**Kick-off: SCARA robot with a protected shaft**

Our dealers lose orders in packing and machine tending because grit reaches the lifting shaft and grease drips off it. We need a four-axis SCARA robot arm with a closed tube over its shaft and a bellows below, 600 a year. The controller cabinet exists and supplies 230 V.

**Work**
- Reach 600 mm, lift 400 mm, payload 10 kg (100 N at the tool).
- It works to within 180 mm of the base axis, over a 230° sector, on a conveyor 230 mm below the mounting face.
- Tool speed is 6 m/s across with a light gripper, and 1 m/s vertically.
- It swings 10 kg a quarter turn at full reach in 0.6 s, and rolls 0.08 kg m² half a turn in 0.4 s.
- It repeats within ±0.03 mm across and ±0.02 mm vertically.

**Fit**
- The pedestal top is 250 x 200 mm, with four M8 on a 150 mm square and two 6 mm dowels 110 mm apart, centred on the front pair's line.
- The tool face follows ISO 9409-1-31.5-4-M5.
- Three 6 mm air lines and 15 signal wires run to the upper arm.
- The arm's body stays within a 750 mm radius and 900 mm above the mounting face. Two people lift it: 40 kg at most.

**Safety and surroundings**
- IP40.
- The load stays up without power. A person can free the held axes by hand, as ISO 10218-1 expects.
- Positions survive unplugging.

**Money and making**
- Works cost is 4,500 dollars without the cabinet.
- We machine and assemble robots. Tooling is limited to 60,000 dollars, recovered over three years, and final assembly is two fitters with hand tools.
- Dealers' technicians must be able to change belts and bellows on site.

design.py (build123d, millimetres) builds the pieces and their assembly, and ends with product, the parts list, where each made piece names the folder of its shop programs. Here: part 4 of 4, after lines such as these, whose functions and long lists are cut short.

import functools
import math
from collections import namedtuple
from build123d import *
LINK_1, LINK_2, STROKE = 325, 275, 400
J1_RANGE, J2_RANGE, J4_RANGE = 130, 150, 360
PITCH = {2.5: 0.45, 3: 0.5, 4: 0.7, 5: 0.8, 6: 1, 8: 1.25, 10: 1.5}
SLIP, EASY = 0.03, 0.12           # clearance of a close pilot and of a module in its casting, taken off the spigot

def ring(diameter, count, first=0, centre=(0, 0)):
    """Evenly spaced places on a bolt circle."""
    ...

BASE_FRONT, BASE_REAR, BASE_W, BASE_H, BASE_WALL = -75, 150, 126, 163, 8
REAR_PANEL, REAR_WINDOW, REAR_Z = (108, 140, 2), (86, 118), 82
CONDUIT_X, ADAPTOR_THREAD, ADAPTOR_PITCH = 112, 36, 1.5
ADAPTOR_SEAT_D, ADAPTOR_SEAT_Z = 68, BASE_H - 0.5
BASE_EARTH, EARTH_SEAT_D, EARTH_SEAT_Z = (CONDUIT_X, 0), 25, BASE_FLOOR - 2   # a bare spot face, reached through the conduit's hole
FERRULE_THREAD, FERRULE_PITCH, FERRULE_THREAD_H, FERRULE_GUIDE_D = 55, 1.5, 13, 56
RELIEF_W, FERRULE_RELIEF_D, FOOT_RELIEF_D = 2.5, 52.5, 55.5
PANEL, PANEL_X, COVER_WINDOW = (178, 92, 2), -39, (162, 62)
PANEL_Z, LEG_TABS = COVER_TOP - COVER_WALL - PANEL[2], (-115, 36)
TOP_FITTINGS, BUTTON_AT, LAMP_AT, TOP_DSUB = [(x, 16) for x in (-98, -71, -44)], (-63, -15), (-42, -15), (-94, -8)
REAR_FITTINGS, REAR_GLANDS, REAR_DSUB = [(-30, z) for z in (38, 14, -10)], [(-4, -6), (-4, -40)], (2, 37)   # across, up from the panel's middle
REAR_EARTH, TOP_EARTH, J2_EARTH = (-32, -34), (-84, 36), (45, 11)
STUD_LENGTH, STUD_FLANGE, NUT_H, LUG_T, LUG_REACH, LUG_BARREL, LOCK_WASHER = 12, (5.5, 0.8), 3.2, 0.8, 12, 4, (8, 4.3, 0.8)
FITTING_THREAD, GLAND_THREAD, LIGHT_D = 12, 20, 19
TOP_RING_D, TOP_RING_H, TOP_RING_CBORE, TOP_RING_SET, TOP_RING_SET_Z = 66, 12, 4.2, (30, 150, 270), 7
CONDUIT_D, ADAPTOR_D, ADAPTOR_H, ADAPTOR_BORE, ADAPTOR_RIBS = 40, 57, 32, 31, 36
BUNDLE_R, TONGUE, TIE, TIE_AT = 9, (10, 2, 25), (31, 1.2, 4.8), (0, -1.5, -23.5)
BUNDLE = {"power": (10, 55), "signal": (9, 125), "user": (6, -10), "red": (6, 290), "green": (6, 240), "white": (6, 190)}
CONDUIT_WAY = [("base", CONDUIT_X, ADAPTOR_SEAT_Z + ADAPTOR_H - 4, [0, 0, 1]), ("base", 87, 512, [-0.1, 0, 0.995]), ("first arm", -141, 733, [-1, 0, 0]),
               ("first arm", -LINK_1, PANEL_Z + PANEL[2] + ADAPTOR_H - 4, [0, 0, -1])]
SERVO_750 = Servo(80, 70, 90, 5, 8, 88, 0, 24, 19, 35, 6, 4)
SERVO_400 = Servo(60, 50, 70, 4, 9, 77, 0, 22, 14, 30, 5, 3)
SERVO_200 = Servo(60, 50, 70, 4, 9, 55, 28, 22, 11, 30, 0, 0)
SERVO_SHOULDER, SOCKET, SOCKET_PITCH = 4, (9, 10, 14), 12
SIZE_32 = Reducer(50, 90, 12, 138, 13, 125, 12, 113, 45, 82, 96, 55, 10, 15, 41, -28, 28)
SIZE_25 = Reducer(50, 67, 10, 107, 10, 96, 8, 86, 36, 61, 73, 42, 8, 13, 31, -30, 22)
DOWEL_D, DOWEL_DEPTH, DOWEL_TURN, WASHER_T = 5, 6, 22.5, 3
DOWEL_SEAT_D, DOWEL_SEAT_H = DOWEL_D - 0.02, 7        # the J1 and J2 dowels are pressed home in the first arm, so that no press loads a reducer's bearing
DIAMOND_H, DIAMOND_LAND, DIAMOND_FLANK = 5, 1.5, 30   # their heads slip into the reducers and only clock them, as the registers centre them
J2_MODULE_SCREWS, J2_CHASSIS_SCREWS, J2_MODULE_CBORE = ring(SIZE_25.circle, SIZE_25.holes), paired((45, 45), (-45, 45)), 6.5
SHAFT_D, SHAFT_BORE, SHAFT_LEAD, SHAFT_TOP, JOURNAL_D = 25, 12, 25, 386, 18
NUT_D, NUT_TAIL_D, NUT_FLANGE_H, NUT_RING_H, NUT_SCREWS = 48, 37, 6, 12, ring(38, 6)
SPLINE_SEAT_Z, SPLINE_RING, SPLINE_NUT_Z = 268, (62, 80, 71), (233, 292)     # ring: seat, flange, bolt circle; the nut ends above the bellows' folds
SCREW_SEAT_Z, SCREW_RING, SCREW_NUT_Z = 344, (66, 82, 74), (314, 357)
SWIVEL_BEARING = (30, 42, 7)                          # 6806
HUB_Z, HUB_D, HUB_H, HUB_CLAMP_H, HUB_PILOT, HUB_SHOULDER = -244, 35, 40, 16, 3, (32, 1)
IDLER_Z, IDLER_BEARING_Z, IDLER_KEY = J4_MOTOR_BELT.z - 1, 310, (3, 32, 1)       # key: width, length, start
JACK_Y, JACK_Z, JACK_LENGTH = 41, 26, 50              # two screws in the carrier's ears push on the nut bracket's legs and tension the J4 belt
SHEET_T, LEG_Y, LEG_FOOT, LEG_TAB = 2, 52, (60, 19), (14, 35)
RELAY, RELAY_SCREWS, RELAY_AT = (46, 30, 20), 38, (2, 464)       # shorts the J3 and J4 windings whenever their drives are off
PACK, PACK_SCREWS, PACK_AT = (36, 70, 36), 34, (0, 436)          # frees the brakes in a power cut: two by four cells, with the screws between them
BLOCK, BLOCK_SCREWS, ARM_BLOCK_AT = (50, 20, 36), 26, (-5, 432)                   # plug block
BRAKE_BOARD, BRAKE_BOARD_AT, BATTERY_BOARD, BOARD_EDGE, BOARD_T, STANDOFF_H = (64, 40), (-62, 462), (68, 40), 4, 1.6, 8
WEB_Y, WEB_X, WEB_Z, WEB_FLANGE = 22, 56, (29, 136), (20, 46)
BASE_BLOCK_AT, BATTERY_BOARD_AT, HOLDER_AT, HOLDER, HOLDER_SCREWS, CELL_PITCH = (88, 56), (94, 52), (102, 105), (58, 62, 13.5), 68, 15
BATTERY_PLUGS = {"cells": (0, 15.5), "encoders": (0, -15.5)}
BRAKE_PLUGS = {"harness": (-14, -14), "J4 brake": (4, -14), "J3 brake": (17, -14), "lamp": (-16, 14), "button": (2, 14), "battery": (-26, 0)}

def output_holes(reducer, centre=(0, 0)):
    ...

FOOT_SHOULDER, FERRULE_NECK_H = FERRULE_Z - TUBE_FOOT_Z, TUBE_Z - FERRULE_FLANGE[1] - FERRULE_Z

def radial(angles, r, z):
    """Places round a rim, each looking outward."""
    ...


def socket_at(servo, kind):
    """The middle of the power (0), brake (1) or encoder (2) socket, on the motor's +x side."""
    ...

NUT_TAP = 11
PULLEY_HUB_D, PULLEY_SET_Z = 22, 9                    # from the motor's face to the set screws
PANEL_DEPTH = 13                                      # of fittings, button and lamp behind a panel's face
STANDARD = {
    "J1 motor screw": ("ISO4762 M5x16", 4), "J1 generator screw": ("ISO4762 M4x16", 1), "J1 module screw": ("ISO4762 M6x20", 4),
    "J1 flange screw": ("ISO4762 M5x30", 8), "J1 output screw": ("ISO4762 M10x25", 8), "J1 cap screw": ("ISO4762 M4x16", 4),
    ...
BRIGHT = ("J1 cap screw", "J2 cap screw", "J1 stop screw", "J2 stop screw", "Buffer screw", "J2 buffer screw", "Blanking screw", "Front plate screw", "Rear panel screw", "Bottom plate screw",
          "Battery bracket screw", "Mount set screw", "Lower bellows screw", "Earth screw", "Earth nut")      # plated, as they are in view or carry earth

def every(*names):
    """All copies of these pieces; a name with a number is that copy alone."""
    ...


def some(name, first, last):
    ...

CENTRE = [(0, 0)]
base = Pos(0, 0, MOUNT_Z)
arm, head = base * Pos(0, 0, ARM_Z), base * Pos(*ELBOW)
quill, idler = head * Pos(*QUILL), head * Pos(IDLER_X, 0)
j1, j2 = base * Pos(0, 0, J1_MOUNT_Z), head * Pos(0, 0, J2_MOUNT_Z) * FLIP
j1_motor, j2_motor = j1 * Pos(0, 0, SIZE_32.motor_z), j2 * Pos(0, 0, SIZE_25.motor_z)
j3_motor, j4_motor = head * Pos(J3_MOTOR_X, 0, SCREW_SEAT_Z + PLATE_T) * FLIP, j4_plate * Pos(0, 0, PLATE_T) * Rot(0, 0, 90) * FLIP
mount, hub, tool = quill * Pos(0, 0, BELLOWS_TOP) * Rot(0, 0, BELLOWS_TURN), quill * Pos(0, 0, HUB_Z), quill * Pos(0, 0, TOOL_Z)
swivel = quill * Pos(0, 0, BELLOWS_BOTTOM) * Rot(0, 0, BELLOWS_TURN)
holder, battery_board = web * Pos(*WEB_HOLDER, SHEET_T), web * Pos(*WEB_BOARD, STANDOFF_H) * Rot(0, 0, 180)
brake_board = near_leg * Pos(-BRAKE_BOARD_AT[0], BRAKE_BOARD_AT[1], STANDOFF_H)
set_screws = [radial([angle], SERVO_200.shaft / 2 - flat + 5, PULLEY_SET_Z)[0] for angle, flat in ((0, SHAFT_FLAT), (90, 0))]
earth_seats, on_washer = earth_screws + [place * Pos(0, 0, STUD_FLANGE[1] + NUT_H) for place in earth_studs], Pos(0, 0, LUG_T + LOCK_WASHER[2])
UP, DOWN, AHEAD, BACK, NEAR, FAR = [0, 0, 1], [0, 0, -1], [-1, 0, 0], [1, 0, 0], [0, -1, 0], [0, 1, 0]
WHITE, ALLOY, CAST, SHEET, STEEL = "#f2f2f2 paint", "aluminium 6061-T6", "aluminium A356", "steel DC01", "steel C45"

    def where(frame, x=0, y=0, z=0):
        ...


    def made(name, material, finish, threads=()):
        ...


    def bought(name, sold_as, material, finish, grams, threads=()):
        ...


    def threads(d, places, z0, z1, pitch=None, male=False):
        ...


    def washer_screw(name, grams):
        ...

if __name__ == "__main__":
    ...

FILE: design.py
    def hub_threads():
        return [{"male": False, "d": 4, "pitch": PITCH[4], "from": where(a), "to": where(b)}
                for a, b in zip(*(radial((0, 90), r, PULLEY_SET_Z - SERVO_SHOULDER) for r in (PULLEY_HUB_D / 2, SERVO_200.shaft / 2)))]

    def motor(axis, sold_as, servo, grams):
        end = threads(servo.end_screw, CENTRE, servo.reach, servo.reach - 3.5 * servo.end_screw - 1) if servo.key else ()
        return {**bought(f"{axis} stator", sold_as, "aluminium", "#303236 paint", grams[0]), **bought(f"{axis} rotor", sold_as, "steel", "steel", grams[1], end),
                **bought(f"{axis} encoder", sold_as, "PBT", "#8a1c1c plastic", grams[2]), **(bought(f"{axis} brake", sold_as, "steel", "#55585e paint", grams[3]) if servo.brake else {})}

    def reducer(axis, sold_as, size, finish, grams, case_threads=()):
        return {**bought(f"{axis} circular spline", sold_as, "steel", finish, grams[0], case_threads), **bought(f"{axis} wave generator", sold_as, "steel", "steel", grams[2]),
                **bought(f"{axis} flexspline", sold_as, "steel", "steel", grams[1], threads(size.out_screw, output_holes(size), size.height, size.height - size.out_tap))}

    def put(way, travel, *names):
        """One step for each of these pieces, or lists of copies."""
        return [{"put": every(*([name] if isinstance(name, str) else name)), "from": way, "travel": travel} for name in names]

    def first(*names):
        return [{"put": every(*names)}]

    def looped(name):
        return [{"put": every(name), "in_place": "wound"}]

    def tied(name):
        return [{"put": [name], "in_place": "tied"}]

    def group(name, *steps):
        return [{"group": name, "steps": sum(steps, [])}]

    def fit(name, way, travel):
        return [{"put": ["@" + name], "from": way, "travel": travel}]

    def module(axis, out, back):
        return group(f"{axis} module", first(f"{axis} motor flange"), put(back, 60, [f"{axis} stator", f"{axis} rotor", f"{axis} encoder"]), put(back, 130, f"{axis} motor screw"),
                     put(out, 50, f"{axis} wave generator", f"{axis} generator washer", f"{axis} generator screw", f"{axis} input seal", [f"{axis} circular spline", f"{axis} flexspline"]),
                     put(*((out, 70) if axis == "J1" else (back, 140)), f"{axis} module screw"), put(out, 20, f"{axis} output seal"))

    def fit_jacks(name, kind="tension screw", travel=20):
        """Each tension screw goes in with its lock nut run up on it."""
        return [step for k in (1, 2) for step in group(f"{name} jack {k}", first(f"{name} {kind}-{k}"), put(AHEAD, travel + 5, f"{name} lock nut-{k}")) + fit(f"{name} jack {k}", BACK, travel)]

    def belt_motor(axis, plate, frame):
        ways = [[round(v, 3) for v in Plane(frame * place).z_dir] for place in set_screws]
        return group(f"{axis} drive", first(plate), put(UP, 50, [f"{axis} {part}" for part in ("stator", "rotor", "brake", "encoder")]), put(UP, 120, f"{axis} motor screw"),
                     put(DOWN, 50, f"{axis} motor pulley"), put(ways[0], 12, f"{axis} set screw-1"), put(ways[1], 12, f"{axis} set screw-2"), fit_jacks(axis))

    def hinge(name, carrier, body, frame, z, limit=None):
        return {"name": name, "type": "hinge", "on": carrier, "moves": body, "at": where(frame, 0, 0, z), "axis": UP, **({"range": [-limit, limit]} if limit else {})}

    def cable(d, finish, *points):
        """Points are (body, frame, place, direction)."""
        return {"d": d, "finish": finish, "through": [[body, where(frame, *place), way] for body, frame, place, way in points]}

    def fixed(x, y, z, way):
        return ("base", base, (x, y, z), way)

    def carried(x, y, z, way):
        return ("second arm", head, (x, y, z), way)

    def arch(turn=0, r=0):
        """The way through the conduit, r off its middle."""
        u, v = ring(2 * r, 1, turn)[0]
        return [(body, base, (x + u * way[2], v, z - u * way[0]), way) for body, x, z, way in CONDUIT_WAY]

    def trunk(line, finish, start, *end):
        d, turn = BUNDLE[line]
        u, v = ring(2 * BUNDLE_R, 1, turn)[0]
        return cable(d, finish, start, fixed(CONDUIT_X + u, v, ADAPTOR_SEAT_Z + TIE_AT[2], UP), *arch(turn, BUNDLE_R), carried(-u, v, PANEL_Z + PANEL[2] + TIE_AT[2], DOWN), *end)

    def earth(k, body, *points):
        """An earth wire from a plug block to its lug."""
        way = [round(v, 3) for v in -Plane(earth_seats[k]).x_dir]
        return cable(3, "#9acd32 rubber", *points, (body, earth_seats[k], (LUG_REACH, 0, LUG_BARREL / 2), way))

    def socket(frame, servo, kind, way):
        """The mouth of a motor's socket: its outer face for a lead that runs ahead, else its upper face."""
        x, y, z = socket_at(servo, kind)
        return ("base" if servo is SERVO_750 else "second arm", frame, (x + SOCKET[0] / 2 + 1, y, z) if way is AHEAD else (x, y, z - SOCKET[2] / 2), way)

    def plug(name, way):
        return ("second arm", brake_board, (*BRAKE_PLUGS[name], BOARD_T), way)

    def lift(height, seconds):
        return {"move": {"J3": height}, "seconds": seconds}

    def swing(shoulder, elbow, roll, seconds):
        """The bellows keeps its lower ring from turning with the shaft."""
        return {"move": {"J1": shoulder, "J2": elbow, "J4": roll, "bellows swivel": -roll}, "seconds": seconds}

    BLOCK_X, BLOCK_TOP = BASE_BLOCK_AT[0], BASE_BLOCK_AT[1] + BLOCK[0] / 2
    HEAD_BLOCK_X, HEAD_BLOCK_Z = ARM_BLOCK_AT[0] - BLOCK[0] / 2, ARM_BLOCK_AT[1]
    INSIDE_REAR, INSIDE_TOP = BASE_REAR - PANEL_DEPTH, PANEL_Z + PANEL[2] - PANEL_DEPTH
    SPLINE_UNIT = "ball screw spline 25 x 25, hollow shaft, with both nuts in support bearings"
    FITTING_UNIT = "bulkhead push-in fitting for 6 mm tube, M12 x 1"
    DIAMOND_PIN = f"diamond locating pin, hardened, shank {DOWEL_D} m6 x {DOWEL_SEAT_H}, head {DOWEL_D - SLIP:g} x {DIAMOND_H}"

    product = {
        "name": "SCARA robot, 600 mm reach, with shaft tube and bellows",
        "yearly": 600,
        "pieces": {
            **made("Base", CAST, WHITE), **made("First arm", CAST, WHITE), **made("Chassis", CAST, WHITE), **made("Cover", "ABS", "#f2f2f2 plastic"),
            **made("Front plate", "aluminium 5052-H32", WHITE), **made("Bottom plate", SHEET, "zinc steel"), **made("Rear panel", SHEET, WHITE),
            **made("Top panel", SHEET, "black paint"), **made("Battery bracket", SHEET, "zinc steel"), **made("Far panel leg", SHEET, "zinc steel"),
            **made("Near panel leg", SHEET, "zinc steel"), **made("Motor plate", "mild steel S235", "zinc steel"), **made("Bearing retainer", SHEET, "zinc steel"),
            **made("J1 generator washer", SHEET, "blackened steel"), **made("J2 generator washer", SHEET, "blackened steel"),
            **made("Upper clamp ring", SHEET, "blackened steel"), **made("Lower clamp ring", SHEET, "zinc steel"),
            **made("J1 motor flange", ALLOY, "aluminium"), **made("J2 motor flange", ALLOY, "aluminium"), **made("J1 cap", ALLOY, WHITE), **made("J2 cap", ALLOY, WHITE),
            **made("Nut bracket", ALLOY, "aluminium"), **made("Idler carrier", ALLOY, "aluminium"), **made("Spline pulley", ALLOY, "aluminium"),
            **made("Screw pulley", ALLOY, "aluminium"), **made("Idler shaft", STEEL, "steel"),
            **made("Inner spacer", STEEL, "blackened steel"), **made("Outer spacer", STEEL, "blackened steel"), **made("Stop collar", STEEL, "blackened steel"),
            **made("Swivel hub", STEEL, "blackened steel"), **made("Tool flange", "stainless steel 303", "stainless steel"), **made("Swivel housing", ALLOY, "aluminium"),
            **made("Bellows mount", ALLOY, WHITE), **made("Bellows", "rubber CR", "#1e1e1e rubber"), **made("Shaft tube", "aluminium 6063-T6", WHITE), **made("Tube cap", ALLOY, WHITE),
            **made("Tube foot", ALLOY, "aluminium", threads(FERRULE_THREAD, CENTRE, FOOT_SHOULDER + FERRULE_THREAD_H, FOOT_SHOULDER + RELIEF_W, FERRULE_PITCH)),
            **made("Tube ferrule", ALLOY, "aluminium", threads(FERRULE_THREAD, CENTRE, FERRULE_THREAD_H, 0, FERRULE_PITCH, True)),
            **made("Panel brace", "aluminium 5052-H32", "aluminium"), **made("Battery board", "FR4", "green plastic"), **made("Brake board", "FR4", "green plastic"),
            **motor("J1", "AC servo motor 230 V 750 W, 2.39 N m, up to 5000 rpm, absolute encoder, oil seal", SERVO_750, (1600, 600, 100)),
            **motor("J2", "AC servo motor 230 V 400 W, 1.27 N m, up to 6000 rpm, absolute encoder, oil seal", SERVO_400, (830, 300, 70)),
            **motor("J3", "AC servo motor 230 V 200 W, 0.64 N m, up to 6000 rpm, absolute encoder, 24 V brake (lift)", SERVO_200, (560, 200, 70, 420)),
            **motor("J4", "AC servo motor 230 V 200 W, 0.64 N m, up to 6000 rpm, absolute encoder, 24 V brake (roll)", SERVO_200, (560, 200, 70, 420)),
            **reducer("J1", f"strain wave reducer size 32, {SIZE_32.ratio}:1, high torque, with crossed roller bearing", SIZE_32, "steel", (1550, 1200, 450)),
            **reducer("J2", f"strain wave reducer size 25, {SIZE_25.ratio}:1, high torque, with crossed roller bearing", SIZE_25, "blackened steel", (750, 550, 200),
                      threads(6, J2_MODULE_SCREWS, 0, SIZE_25.flange_h)),
            **bought("Spline shaft", SPLINE_UNIT, "steel", "steel", 1700),
            **bought("Spline nut bearing", SPLINE_UNIT, "steel", "steel", 260), **bought("Screw nut bearing", SPLINE_UNIT, "steel", "steel", 310),
            **bought("Spline nut", SPLINE_UNIT, "steel", "steel", 480, threads(4, NUT_SCREWS, SPLINE_NUT_Z[1] - SPLINE_SEAT_Z, SPLINE_NUT_Z[1] - SPLINE_SEAT_Z - NUT_TAP)),
            **bought("Screw nut", SPLINE_UNIT, "steel", "steel", 430, threads(4, NUT_SCREWS, SCREW_NUT_Z[0] - SCREW_SEAT_Z, SCREW_NUT_Z[0] - SCREW_SEAT_Z + NUT_TAP)),
            **bought("J3 motor pulley", "flanged backlash-free timing pulley T5, 22 teeth, bore 11", "aluminium", "aluminium", 45, hub_threads()),
            **bought("J4 motor pulley", "flanged timing pulley 3M, 20 teeth, bore 11", "aluminium", "aluminium", 15, hub_threads()),
            **bought("Idler pinion", "flanged backlash-free timing pulley T5, 16 teeth, bore 10, keyed", "aluminium", "aluminium", 25),
            **bought("Idler pulley", "timing pulley 3M, 72 teeth, bore 10, keyed", "aluminium", "aluminium", 100),
            **bought("J3 belt", "timing belt T5-375, 15 wide", "rubber", "black rubber", 14), **bought("J4 belt", "timing belt T5-480, 20 wide", "rubber", "black rubber", 24),
            **bought("J4 motor belt", "timing belt 3M-255, 9 wide", "rubber", "black rubber", 6),
            **bought("J1 dowel", DIAMOND_PIN, "steel", "steel", 1.6), **bought("J2 dowel", DIAMOND_PIN, "steel", "steel", 1.6),
            **bought("Idler key", "parallel key DIN 6885 A 3x3x32", "steel", "steel", 2),
            **washer_screw("Carrier screw", 13), **washer_screw("Idler screw", 5), **washer_screw("J3 plate screw", 4), **washer_screw("J4 plate screw", 4),
            **bought("Swivel bearing inner", "ball bearing 6806-2RS, 30 x 42 x 7", "steel", "steel", 10),
            **bought("Swivel bearing outer", "ball bearing 6806-2RS, 30 x 42 x 7", "steel", "steel", 16),
            **bought("Buffer", "urethane buffer sleeve 15.5 x 30 x 12", "TPU", "#ff9468 plastic", 9),
            **bought("J2 buffer", "urethane buffer sleeve 15.5 x 30 x 10", "TPU", "#303030 plastic", 6),
            **bought("Bumper", "self-adhesive urethane buffer washer 25 x 42 x 10", "TPU", "#ff9468 plastic", 11),
            **bought("Shaft circlip", "circlip DIN 471 25 x 2, heavy", "spring steel", "blackened steel", 4),
            **bought("Stop sleeve", "urethane buffer sleeve 24.5 x 35 x 35, 95 Shore A", "TPU", "#ff9468 plastic", 19),
            **bought("Hub pin", "slotted spring pin ISO 8752 6 x 32", "spring steel", "blackened steel", 5),
            **bought("Tube seal", "self-adhesive EPDM sponge ring 58 x 70 x 5", "foam", "#a8a8a8 rubber", 0.7),
            **bought("Cable tie", "cable tie 4.8 x 160", "PA6", "black plastic", 1),
            **bought("Air filter", "filter pad 90 x 58 x 5, fleece on 0.5 mm steel gauze, with a self-adhesive rim", "felt", "#d8d8d0 rubber", 6),
            **bought("Earth stud", f"weld stud ISO 13918 PT M4 x {STUD_LENGTH}", "mild steel S235", "copper", 1, threads(4, CENTRE, STUD_FLANGE[1], STUD_LENGTH, male=True)),
            **bought("Earth lug", "ring terminal DIN 46234 4-2.5", "copper", "tin", 1), **bought("Earth washer", "serrated lock washer DIN 6798 A 4.3", "spring steel", "zinc steel", 0.2),
            **bought("Cover seal", "self-adhesive EPDM sponge strip 3 x 3", "foam", "#a8a8a8 rubber", 3),
            **bought("Conduit adaptor", "swivel adaptor for 40 mm corrugated conduit, M36 x 1.5, with tie tongue", "PA6", "#1e1e1e plastic", 48, threads(ADAPTOR_THREAD, CENTRE, 0, -12, ADAPTOR_PITCH, True)),
            **bought("Adaptor nut", "lock nut M36 x 1.5", "PA6", "black plastic", 6, threads(ADAPTOR_THREAD, CENTRE, 0, 6, ADAPTOR_PITCH)),
            **bought("Gland", "cable gland M20 x 1.5", "brass", "nickel", 45, threads(GLAND_THREAD, CENTRE, 0, -8, 1.5, True)),
            **bought("Gland nut", "lock nut M20 x 1.5", "brass", "nickel", 6, threads(GLAND_THREAD, CENTRE, 0, 4, 1.5)),
            **bought("Air fitting", FITTING_UNIT, "brass", "brass", 15, threads(FITTING_THREAD, CENTRE, 0, -PANEL_DEPTH, 1, True)),
            **bought("Red release ring", FITTING_UNIT, "acetal", "#a02828 plastic", 0.3), **bought("Green release ring", FITTING_UNIT, "acetal", "#2e8b2e plastic", 0.3),
            **bought("White release ring", FITTING_UNIT, "acetal", "#d8d8d0 plastic", 0.3),
            **bought("Brake release button", "momentary push button 24 V 2 A, M12 x 1", "PC", "#1c9c1c plastic", 6, threads(FITTING_THREAD, CENTRE, 0, -PANEL_DEPTH, 1, True)),
            **bought("Status lamp", "LED panel lamp 24 V 20 mA, M12 x 1", "PC", "#e0cc30 plastic", 5, threads(FITTING_THREAD, CENTRE, 0, -PANEL_DEPTH, 1, True)),
            **bought("D-sub", "D-sub socket, 15 pins, shell size A", "steel", "nickel", 10),
            **bought("D-sub screw", "D-sub jack screw M3 x 7", "brass", "nickel", 1, threads(3, CENTRE, 0, -7, male=True) + threads(3, CENTRE, 4, 0.8)),
            **bought("Plug block", "connector housing for keyed power and signal plugs, 250 V 20 A", "PA6", "#e6e0cc plastic", 40, threads(4, ring(BLOCK_SCREWS, 2), 0, 10)),
            **bought("Cell holder", "holder for 4 AA lithium cells 3.6 V, each on its own core of the lead", "PP", "black plastic", 20),
            **bought("Winding relay", "relay module 24 V, two relays with two changeover contacts each, 250 V 8 A", "PBT", "black plastic", 50, threads(3, ring(RELAY_SCREWS, 2), 0, 10)),
            **bought("Release battery", "lithium battery 24 V 1.4 Ah, eight CR123A cells in a housing", "PC", "#2a5fa0 plastic", 170, threads(4, ring(PACK_SCREWS, 2, 90), 0, 10)),
            **{name: {"bought": code, **({"finish": "zinc steel"} if name in BRIGHT else {})} for name, (code, count) in STANDARD.items()},
            "Cover screw": {"bought": STANDARD["Cover screw"][0], "finish": WHITE}},
        "bodies": {
            "base": every("Base"),
            "J1 rotor": every("J1 rotor", "J1 wave generator", "J1 generator washer", "J1 generator screw"),
            "first arm": every("First arm", "J1 flexspline", "J1 output seal", "J1 dowel", "J1 output screw", "J1 cap", "J1 cap screw", "J1 stop screw",
                               "J2 stop screw", "J2 flexspline", "J2 output seal", "J2 dowel", "J2 output screw", "J2 cap", "J2 cap screw"),

            "second arm": every(
                "Chassis", "J2 motor flange", "J2 stator", "J2 encoder", "J2 motor screw", "J2 circular spline", "J2 input seal", "J2 module screw", "J2 flange screw",
                "Spline nut bearing", "Spline ring screw", "J4 belt", "J4 motor belt", "J3 belt", "Idler carrier", "Carrier screw", "Idler bearing outer",
                "Outer spacer", "Bearing retainer", "Retainer screw", "Motor plate", "Nut bracket", "Bracket dowel", "Nut bracket screw", "Screw nut bearing", "Screw ring screw",
                *[f"{axis} {part}" for axis in ("J3", "J4") for part in ("stator", "brake", "encoder", "motor screw", "plate screw", "tension screw", "lock nut")],
                "Bellows", "Bellows mount", "Upper clamp ring", "Upper bellows screw", "Mount set screw", "Far panel leg", "Near panel leg", "Leg screw", "Clinch nut",
                "Plug block-2", *some("Plug block screw", 3, 4), *some("Standoff", 5, 8), "Brake board", *some("Board screw", 5, 8), "Cover seal", "Cover", "Shaft tube", "Tube cap",
                "Top panel", "Top panel screw", "Conduit adaptor-2", "Adaptor nut", "Brake release button", "Status lamp", *some("Panel nut", 4, 8), *some("Air fitting", 4, 6),
                "Red release ring-2", "Green release ring-2", "White release ring-2", "D-sub-2", *some("D-sub screw", 3, 4), *some("D-sub nut", 3, 4),
                "Earth screw-2", "Earth stud-2", "Earth nut-3", "Earth nut-4", "Earth lug-2", "Earth lug-4", "Earth washer-2", "Earth washer-4", "Cable tie-2", "Tube foot", "Tube seal",
                "J2 buffer", "J2 buffer screw", "Carrier jack screw", "Carrier lock nut", "Cover screw",
                "Bracket nose screw", "Panel brace", "Brace nut", "Brace screw", "Rim post", "Tube ferrule",
                "Winding relay", "Relay screw", "Release battery", "Release battery screw"),
            "J2 rotor": every("J2 rotor", "J2 wave generator", "J2 generator washer", "J2 generator screw"),
            "spline nut": every("Spline nut", "Spline pulley", "Spline pulley screw"),
            "idler": every("Idler shaft", "Idler key", "Idler pulley", "Idler pinion", "Inner spacer", "Idler bearing inner", "Idler screw"),
            "J4 rotor": every("J4 rotor", "J4 motor pulley", "J4 set screw"),
            "screw nut": every("Screw nut", "Screw pulley", "Screw pulley screw"),
            "J3 rotor": every("J3 rotor", "J3 motor pulley", "J3 set screw"),
            "shaft": every("Spline shaft", "Stop collar", "Collar screw", "Bumper", "Stop sleeve", "Swivel hub", "Hub clamp screw", "Hub pin",
                           "Swivel bearing inner", "Tool flange", "Tool flange screw", "Hub dowel", "Shaft circlip"),
            "swivel": every("Swivel bearing outer", "Swivel housing", "Lower clamp ring", "Lower bellows screw")},
        # Every screw on a reducer, motor, pulley, bracket or the shaft is set with threadlocker; the J1 and J2 motors sit on liquid gasket.
        "joins": [
            *[[copy, "Spline shaft-1", "clamp"] for copy in every("Stop collar", "Swivel hub")],
            ["Bumper-1", "Stop collar-1", "glue"], ["Stop sleeve-1", "Spline shaft-1", "press"],
            *[[f"Buffer-{k}", f"Buffer screw-{k}", "press"] for k in (1, 2)], ["J2 buffer-1", "J2 buffer screw-1", "press"],
            *[[f"Cable tie-{k}", f"Conduit adaptor-{k}", "tie"] for k in (1, 2)], ["Air filter-1", "Bottom plate-1", "glue"],
            ["Shaft circlip-1", "Spline shaft-1", "snap"], ["Hub dowel-1", "Swivel hub-1", "press"], ["Hub pin-1", "Swivel hub-1", "press"],
            ["Tube cap-1", "Shaft tube-1", "glue"], ["Shaft tube-1", "Tube ferrule-1", "glue"], ["Cover seal-1", "Chassis-1", "glue"], ["Tube seal-1", "Tube foot-1", "glue"],
            ["Swivel bearing outer-1", "Swivel housing-1", "press"], ["J1 dowel-1", "First arm-1", "press"], ["J2 dowel-1", "First arm-1", "press"],
            *[[copy, "Chassis-1", "press"] for copy in every("Bracket dowel")], ["Idler key-1", "Idler shaft-1", "press"],
            *[[f"Clinch nut-{k}", "Far panel leg-1" if k % 2 else "Near panel leg-1", "press"] for k in range(1, 9)],
            *[[copy, "Battery bracket-1", "press"] for copy in every("Bracket nut", "Holder nut")],
            *[[copy, "Panel brace-1", "press"] for copy in every("Brace nut", "Rim post")],
            ["Earth stud-1", "Rear panel-1", "weld"], ["Earth stud-2", "Top panel-1", "weld"],
            *[[f"Standoff-{k}", "Battery bracket-1" if k < 5 else "Near panel leg-1", "press"] for k in range(1, 9)],
            *[[copy, "Cell holder-1", "snap"] for copy in every("Cell")]],
        "joints": [
            hinge("J1", "base", "first arm", j1, SIZE_32.height - 10, J1_RANGE), hinge("J1 motor", "base", "J1 rotor", j1_motor, 0),
            hinge("J2", "first arm", "second arm", j2, SIZE_25.height - 10, J2_RANGE), hinge("J2 motor", "second arm", "J2 rotor", j2_motor, 0),
            hinge("J4", "second arm", "spline nut", quill, SPLINE_SEAT_Z, J4_RANGE), hinge("J4 idler", "second arm", "idler", idler, IDLER_BEARING_Z + 10),
            hinge("J4 motor", "second arm", "J4 rotor", j4_motor, 0),
            {"name": "J3", "type": "slide", "on": "spline nut", "moves": "shaft", "at": where(quill, 0, 0, SPLINE_SEAT_Z), "axis": UP, "range": [0, STROKE]},
            hinge("J3 nut", "second arm", "screw nut", quill, SCREW_SEAT_Z), hinge("J3 motor", "second arm", "J3 rotor", j3_motor, 0),
            hinge("bellows swivel", "shaft", "swivel", hub, HUB_PILOT + SWIVEL_BEARING[2] / 2)],
        "couples": [
            {"follows": "J1 motor", "drive": "J1", "ratio": -SIZE_32.ratio, "between": ["J1 wave generator-1", "J1 flexspline-1"], "unit": True},
            {"follows": "J2 motor", "drive": "J2", "ratio": SIZE_25.ratio, "between": ["J2 wave generator-1", "J2 flexspline-1"], "unit": True},
            # The screw nut also turns one to one with J4, to keep the height; only its turn with J3 is listed
            {"follows": "J3 nut", "drive": "J3", "ratio": -360 / SHAFT_LEAD, "between": ["Screw nut-1", "Spline shaft-1"], "unit": True},
            {"follows": "J3 motor", "drive": "J3 nut", "between": ["J3 motor pulley-1", "Screw pulley-1"], "belt": "J3 belt-1"},
            {"follows": "J4 idler", "drive": "J4", "between": ["Idler pinion-1", "Spline pulley-1"], "belt": "J4 belt-1"},
            {"follows": "J4 motor", "drive": "J4 idler", "between": ["J4 motor pulley-1", "Idler pulley-1"], "belt": "J4 motor belt-1"}],
        # Motors peak at three times their rating. J1: 2.39 x 50 x 0.75 at 3125 rpm. J2: 1.27 x 50 x 0.7 at 5000 rpm, its peak is the reducer's.
        # J3: 0.64 x 40/22 on a 25 mm lead x 0.8 at 4800 rpm. J4: 0.64 x 12.15 x 0.9 at 3040 rpm; its driver holds the peak to what the belts carry.
        # Speeds are each axis's greatest; the controller lowers them with the payload and the shaft's reach, to keep within the output bearings' tilting moments.
        "drives": [
            {"joint": "J1", "by": ["J1 stator-1", "J1 rotor-1"], "rated": 89, "peak": 268, "speed": 375},
            {"joint": "J2", "by": ["J2 stator-1", "J2 rotor-1"], "rated": 44, "peak": 127, "speed": 600},
            {"joint": "J3", "by": ["J3 stator-1", "J3 rotor-1"], "rated": 230, "peak": 690, "speed": 1100, "brake": True, "with": "J4"},
            {"joint": "J4", "by": ["J4 stator-1", "J4 rotor-1"], "rated": 7, "peak": 12, "speed": 1500, "brake": True}],
        "tools": [{"on": "Tool flange-1", "at": where(tool), "payload_kg": 10}],
        "springs": [{"copy": "Bellows-1", "from": ["second arm", where(mount)], "to": ["swivel", where(swivel)]}],
        # Rails, all from the controller cabinet, whose two-channel stop circuit cuts the four drivers and the brake output:
        #   motor power, 230 V three-phase from one driver an axis: J1 4.2 A (peak 13), J2 2.6 A (peak 8), J3 and J4 1.5 A (peak 4.5), with earth;
        #     power cable > base plug block > J1 lead, and power trunk > arm plug block > J2, J3 and J4 leads; cores 1.5 mm2 for J1, 0.75 for J2, else 0.5
        #   encoders, 5 V 0.5 A and a serial pair each, to their drivers: signal cable > base plug block > J1 lead, and signal trunk > J2, J3 and J4 leads
        #   encoder back-up, 3.6 V under 1 mA: each cell > its own fuse, diode and 0.1 F hold-up capacitor on the battery board > base plug block > one encoder's lead
        #   earth: power cable > base plug block > base, and rear panel's stud; power trunk > arm plug block > J2 motor flange on the chassis, and top panel's stud
        #   24 V 1 A, with the brake and lamp outputs: power trunk > brake board > J3 and J4 brakes (0.3 A each), release button and status lamp
        #   brake release in a power cut: release battery > fuse and diode on the brake board > release button > J3 and J4 brakes;
        #     a diode there in the cabinet's 24 V feed to the button, and one in its brake output, keep the battery from draining into the dead cabinet
        #   winding relay: at rest it shorts the three phases of J3 and of J4 at the arm plug block; its coils share the lamp output,
        #     which comes on before those two drivers and goes off after them
        #   user lines: 15 cores from D-sub to D-sub, and three 6 mm air tubes from fitting to fitting
        # The mains fuse is in the cabinet. The top panel is wired with the cover off, and needs no spare lead.
        # The leads to the rear panel hang in a loop of 120 mm more than drawn, in the room behind the J1 motor, so that it can be drawn out
        "cables": [
            cable(CONDUIT_D, "#1e1e1e plastic", *arch()),
            *[cable(d, "black rubber", fixed(BASE_REAR + 36, y, REAR_Z + z, AHEAD), fixed(BLOCK_X + BLOCK[1] / 2, y, REAR_Z + z, AHEAD)) for d, (y, z) in zip((11, 12), REAR_GLANDS)],
            earth(0, "base", fixed(BLOCK_X, WEB_Y - BLOCK[2], 38, NEAR), fixed(BASE_EARTH[0] - 12, -34, 24, [0.8, 0, -0.6])),
            earth(1, "second arm", carried(14, LEG_Y - SHEET_T - BLOCK[2], HEAD_BLOCK_Z, NEAR), carried(J2_EARTH[0], 2, 400, DOWN), carried(J2_EARTH[0], 12, 305, DOWN)),
            earth(2, "base", fixed(BLOCK_X, WEB_Y - BLOCK[2], 48, NEAR), fixed(130, REAR_EARTH[0], 26, BACK)),
            earth(3, "second arm", carried(-26, 38, HEAD_BLOCK_Z + BLOCK[1] / 2, UP), carried(-48, TOP_EARTH[1], 492, [-0.7, 0, 0.7])),
            cable(7, "orange rubber", fixed(BLOCK_X - BLOCK[1] / 2, -6, 66, AHEAD), socket(j1_motor, SERVO_750, 0, AHEAD)),
            cable(5, "green rubber", fixed(BLOCK_X - BLOCK[1] / 2, 12, 42, AHEAD), socket(j1_motor, SERVO_750, 2, AHEAD)),
            cable(2.5, "red rubber", ("base", holder, (-HOLDER[0] / 2, 22, 11), AHEAD), fixed(63, 43, 75, DOWN), fixed(82, 48, 67, BACK),
                  ("base", battery_board, (*BATTERY_PLUGS["cells"], BOARD_T), NEAR)),
            cable(2.5, "red rubber", ("base", battery_board, (*BATTERY_PLUGS["encoders"], BOARD_T), FAR), fixed(94, 44, 27, DOWN), fixed(92, 24, 18, NEAR),
                  fixed(BLOCK_X, 8, BLOCK_TOP - BLOCK[0], UP)),
            trunk("power", "orange rubber", fixed(BLOCK_X + 4, 0, BLOCK_TOP, UP), carried(-12, 20, HEAD_BLOCK_Z + BLOCK[1] / 2, DOWN)),
            trunk("signal", "green rubber", fixed(BLOCK_X - 4, 12, BLOCK_TOP, UP), carried(4, 20, HEAD_BLOCK_Z + BLOCK[1] / 2, DOWN)),
            trunk("user", "grey rubber", fixed(BASE_REAR - 10, REAR_DSUB[0], REAR_Z + REAR_DSUB[1], AHEAD), carried(-52, -6, 455, AHEAD), carried(*TOP_DSUB, PANEL_Z - 8, UP)),
            *[trunk(line, f"{line} plastic", fixed(INSIDE_REAR, y, REAR_Z + z, AHEAD), carried((x + 4) / 2, 6, low, AHEAD), carried(x, across, INSIDE_TOP, UP))
              for line, low, (y, z), (x, across) in zip(("red", "green", "white"), (447, 454, 461), REAR_FITTINGS, TOP_FITTINGS)],
            cable(6, "orange rubber", carried(14, 30, HEAD_BLOCK_Z - BLOCK[1] / 2, DOWN), carried(35, 12, 385, DOWN), socket(j2_motor, SERVO_400, 0, DOWN)),
            cable(5, "green rubber", carried(12, 19, HEAD_BLOCK_Z - BLOCK[1] / 2, DOWN), socket(j2_motor, SERVO_400, 2, DOWN)),
            cable(6, "orange rubber", carried(HEAD_BLOCK_X, 26, HEAD_BLOCK_Z - 4, AHEAD), carried(-100, 14, 430, AHEAD), socket(j3_motor, SERVO_200, 0, DOWN)),
            cable(5, "green rubber", carried(HEAD_BLOCK_X, 19, HEAD_BLOCK_Z + 4, AHEAD), socket(j3_motor, SERVO_200, 2, AHEAD)),
            cable(6, "orange rubber", carried(HEAD_BLOCK_X, 42, HEAD_BLOCK_Z + 4, AHEAD), carried(-85, 36, 405, DOWN), socket(j4_motor, SERVO_200, 0, DOWN)),
            cable(5, "green rubber", carried(HEAD_BLOCK_X, 35, HEAD_BLOCK_Z - 4, AHEAD), socket(j4_motor, SERVO_200, 2, DOWN)),
            cable(4, "grey rubber", carried(-20, LEG_Y - SHEET_T - BLOCK[2], HEAD_BLOCK_Z, NEAR), plug("harness", NEAR)),
            cable(3, "grey rubber", plug("J3 brake", FAR), socket(j3_motor, SERVO_200, 1, AHEAD)),
            cable(3, "grey rubber", plug("J4 brake", FAR), carried(-70, 10, 416, FAR), carried(-73, 35, 398, DOWN), socket(j4_motor, SERVO_200, 1, DOWN)),
            cable(3, "grey rubber", plug("button", FAR), carried(*BUTTON_AT, INSIDE_TOP, UP)),
            cable(3, "grey rubber", plug("lamp", FAR), carried(*LAMP_AT, INSIDE_TOP, UP)),
            cable(3, "red rubber", carried(PACK_AT[0] - PACK[0] / 2, -30, 458, AHEAD), plug("battery", NEAR)),
            cable(6, "orange rubber", carried(HEAD_BLOCK_X + BLOCK[0], 38, HEAD_BLOCK_Z, BACK), carried(36, 38, 448, UP),
                  carried(RELAY_AT[0] + RELAY[0] / 2, 38, RELAY_AT[1], AHEAD))],
        "order": [
            *first("Base"), *group("floor", first("Bottom plate"), put(UP, 10, "Air filter")), *fit("floor", DOWN, 20), *put(DOWN, 20, "Bottom plate screw"),
            *module("J1", UP, DOWN), *fit("J1 module", UP, 150), *put(UP, 180, "Earth lug-1", "Earth washer-1", "Earth screw-1"),
            *put(UP, 70, "J1 flange screw", "Buffer screw", "Buffer", "Blanking screw", "Conduit adaptor-1"),
            *put(AHEAD, 25, "Front plate", "Front plate screw"),
            *group("shoulder link", first("First arm"), put(DOWN, 50, "J1 dowel"), put(DOWN, 25, "J1 stop screw"), put(UP, 40, "J2 dowel"), put(UP, 25, "J2 stop screw")),
            *fit("shoulder link", UP, 60), *put(UP, 50, "J1 output screw", "J1 cap", "J1 cap screw"),
            *module("J2", DOWN, UP),
            *group("idler housing", first("Idler carrier"), put(UP, 40, ["Idler bearing outer-1", "Idler bearing inner-1"], "Inner spacer-2", "Outer spacer",
                                                              ["Idler bearing outer-2", "Idler bearing inner-2"], "Bearing retainer", "Retainer screw")),
            *group("idler", first("Idler shaft"), put(BACK, 15, "Idler key"), put(UP, 70, "Idler pulley", "Idler pinion", "Inner spacer-1"), looped("J4 belt"),
                   fit("idler housing", UP, 50), put(UP, 25, "Idler screw")),
            *belt_motor("J4", "Motor plate-1", j4_motor), *belt_motor("J3", "Motor plate-2", j3_motor),
            *group("lift screw", first("Spline shaft", "Screw nut", "Screw nut bearing"), put(DOWN, 580, "Screw pulley", "Screw pulley screw"), put(UP, 30, "Bumper", "Stop collar"),
                   put(FAR, 40, "Collar screw"), put(UP, 15, "Shaft circlip")),
            # The lift is built and its belt tensioned on the bench, where the belt slips over the shaft and the open side of the large pulley
            *group("lift unit", first("Nut bracket"), fit("lift screw", UP, 620), put(UP, 60, "Tube foot", "Screw ring screw"),
                   fit("J3 drive", UP, 110), looped("J3 belt"), put(UP, 130, "J3 plate screw")),
            *group("elbow link", first("Chassis"), put(DOWN, 25, "J2 buffer screw", "J2 buffer"), fit("J2 module", UP, 110),
                   put(UP, 130, "J2 flange screw", "Earth lug-2", "Earth washer-2", "Earth screw-2"),
                   put(UP, 100, ["Spline nut", "Spline nut bearing"], "Spline ring screw", "Spline pulley", "Spline pulley screw", "Bracket dowel"),
                   fit("idler", UP, 70), fit("J4 drive", UP, 130), looped("J4 motor belt"), put(UP, 130, "Carrier screw", "J4 plate screw"), fit_jacks("Carrier", "jack screw", JACK_LENGTH),
                   fit("lift unit", UP, 660), put(UP, 170, "Nut bracket screw", "Bracket nose screw")),
            *fit("elbow link", UP, 520), *put(DOWN, 60, "J2 output screw", "J2 cap", "J2 cap screw"),
            *group("hub", first("Swivel hub"), put(DOWN, 10, "Hub dowel")),
            *put(DOWN, 90, "Stop sleeve"), *fit("hub", DOWN, 80), *put(FAR, 40, "Hub pin", "Hub clamp screw"),
            *group("swivel", first("Swivel housing"), put(DOWN, 20, ["Swivel bearing outer", "Swivel bearing inner"])),
            *group("bellows", first("Bellows"), put(UP, 20, "Upper clamp ring", "Bellows mount", "Upper bellows screw"), fit("swivel", DOWN, 30),
                   put(DOWN, 20, "Lower clamp ring", "Lower bellows screw")),
            *fit("bellows", DOWN, 510),
            *[step for k, place in enumerate(radial(TOP_RING_SET, 0, 0)) for step in put([round(v, 4) for v in Plane(mount * place).z_dir], 15, f"Mount set screw-{k + 1}")],
            *put(DOWN, 30, "Tool flange", "Tool flange screw"),
            *group("far leg", first("Far panel leg"), put(DOWN, 8, every("Clinch nut")[0::2])),
            *group("near leg", first("Near panel leg"), put(DOWN, 8, every("Clinch nut")[1::2]), put(NEAR, 15, some("Standoff", 5, 8)),
                   put(FAR, 30, "Brake board", some("Board screw", 5, 8)), put(FAR, 45, "Release battery"), put(NEAR, 20, "Release battery screw")),
            *group("brace", first("Panel brace"), put(NEAR, 8, some("Brace nut", 1, 3)), put(FAR, 8, some("Brace nut", 4, 6)), put(AHEAD, 15, "Rim post")),
            *fit("brace", UP, 180), *put(UP, 230, some("Leg screw", 5, 6)), *fit("far leg", UP, 230), *fit("near leg", UP, 230),
            *put(FAR, 20, some("Brace screw", 1, 3)), *put(NEAR, 20, some("Brace screw", 4, 6)), *put(UP, 230, some("Leg screw", 1, 4)),
            *put(UP, 100, "Plug block-2"), *put(FAR, 20, some("Plug block screw", 3, 4)), *put(UP, 100, "Winding relay"), *put(FAR, 20, "Relay screw"), *put(UP, 210, "Cover seal", "Tube seal"),
            *group("top panel", first("Top panel"), put(DOWN, 20, "Earth stud-2", "D-sub-2"), put(UP, 25, some("D-sub screw", 3, 4)), put(DOWN, 20, some("D-sub nut", 3, 4)),
                   put(UP, 40, "Conduit adaptor-2", "Brake release button", "Status lamp",
                       *[[f"Air fitting-{k + 4}", f"{colour} release ring-2"] for k, colour in enumerate(("Red", "Green", "White"))]),
                   put(DOWN, 30, "Earth nut-3", "Earth lug-4", "Earth washer-4", "Earth nut-4", "Adaptor nut", some("Panel nut", 4, 8))),
            *fit("top panel", UP, 40), *put(UP, 20, "Top panel screw"), *tied("Cable tie-2"),
            # The conduit is led through the cover's window while its lower end is still free; the tube goes on after the cover, and comes off before it
            *put(UP, 235, "Cover"), *group("tube", first("Tube ferrule"), put(UP, 40, "Shaft tube", "Tube cap")), *fit("tube", UP, 180),
            *put(UP, 20, some("Cover screw", 1, 4)), *put(BACK, 20, some("Cover screw", 5, 6)), *tied("Cable tie-1"),
            *group("battery carrier", first("Battery bracket"), put(AHEAD, 8, "Bracket nut"), put(NEAR, 15, "Holder nut", some("Standoff", 1, 4), "Plug block-1"),
                   put(FAR, 30, some("Plug block screw", 1, 2), "Cell holder", "Cell holder screw", "Cell", "Battery board", some("Board screw", 1, 4))),
            *group("rear panel", first("Rear panel"), put(AHEAD, 20, "Earth stud-1", "D-sub-1"), put(BACK, 25, some("D-sub screw", 1, 2)), put(AHEAD, 20, some("D-sub nut", 1, 2)),
                   put(BACK, 25, "Gland", *[[f"Air fitting-{k + 1}", f"{colour} release ring-1"] for k, colour in enumerate(("Red", "Green", "White"))]),
                   put(AHEAD, 20, "Gland nut", some("Panel nut", 1, 3), "Earth nut-1", "Earth lug-3", "Earth washer-3", "Earth nut-2"),
                   fit("battery carrier", AHEAD, 30), put(BACK, 20, "Battery bracket screw")),
            *fit("rear panel", BACK, 110), *put(BACK, 25, "Rear panel screw")],
        "show": [lift(380, 0.9), swing(65, 70, 180, 1.1), lift(120, 0.5), lift(STROKE, 0.5), swing(-65, -80, -180, 1.4), lift(150, 0.5), lift(300, 0.3), swing(0, 0, 0, 0.9), lift(0, 0.6)],
        "spec": {"grams": 33700, "volts": 230, "ip": 40, "mates": [["Base-1", "holes 150"], ["Tool flange-1", "PCD 31.5"]],
                 "loads": [{"on": "Tool flange-1", "newtons": 100, "way": DOWN, "at": where(tool)}]},
        "stands": False,
        "mounted": ["Base-1"]}
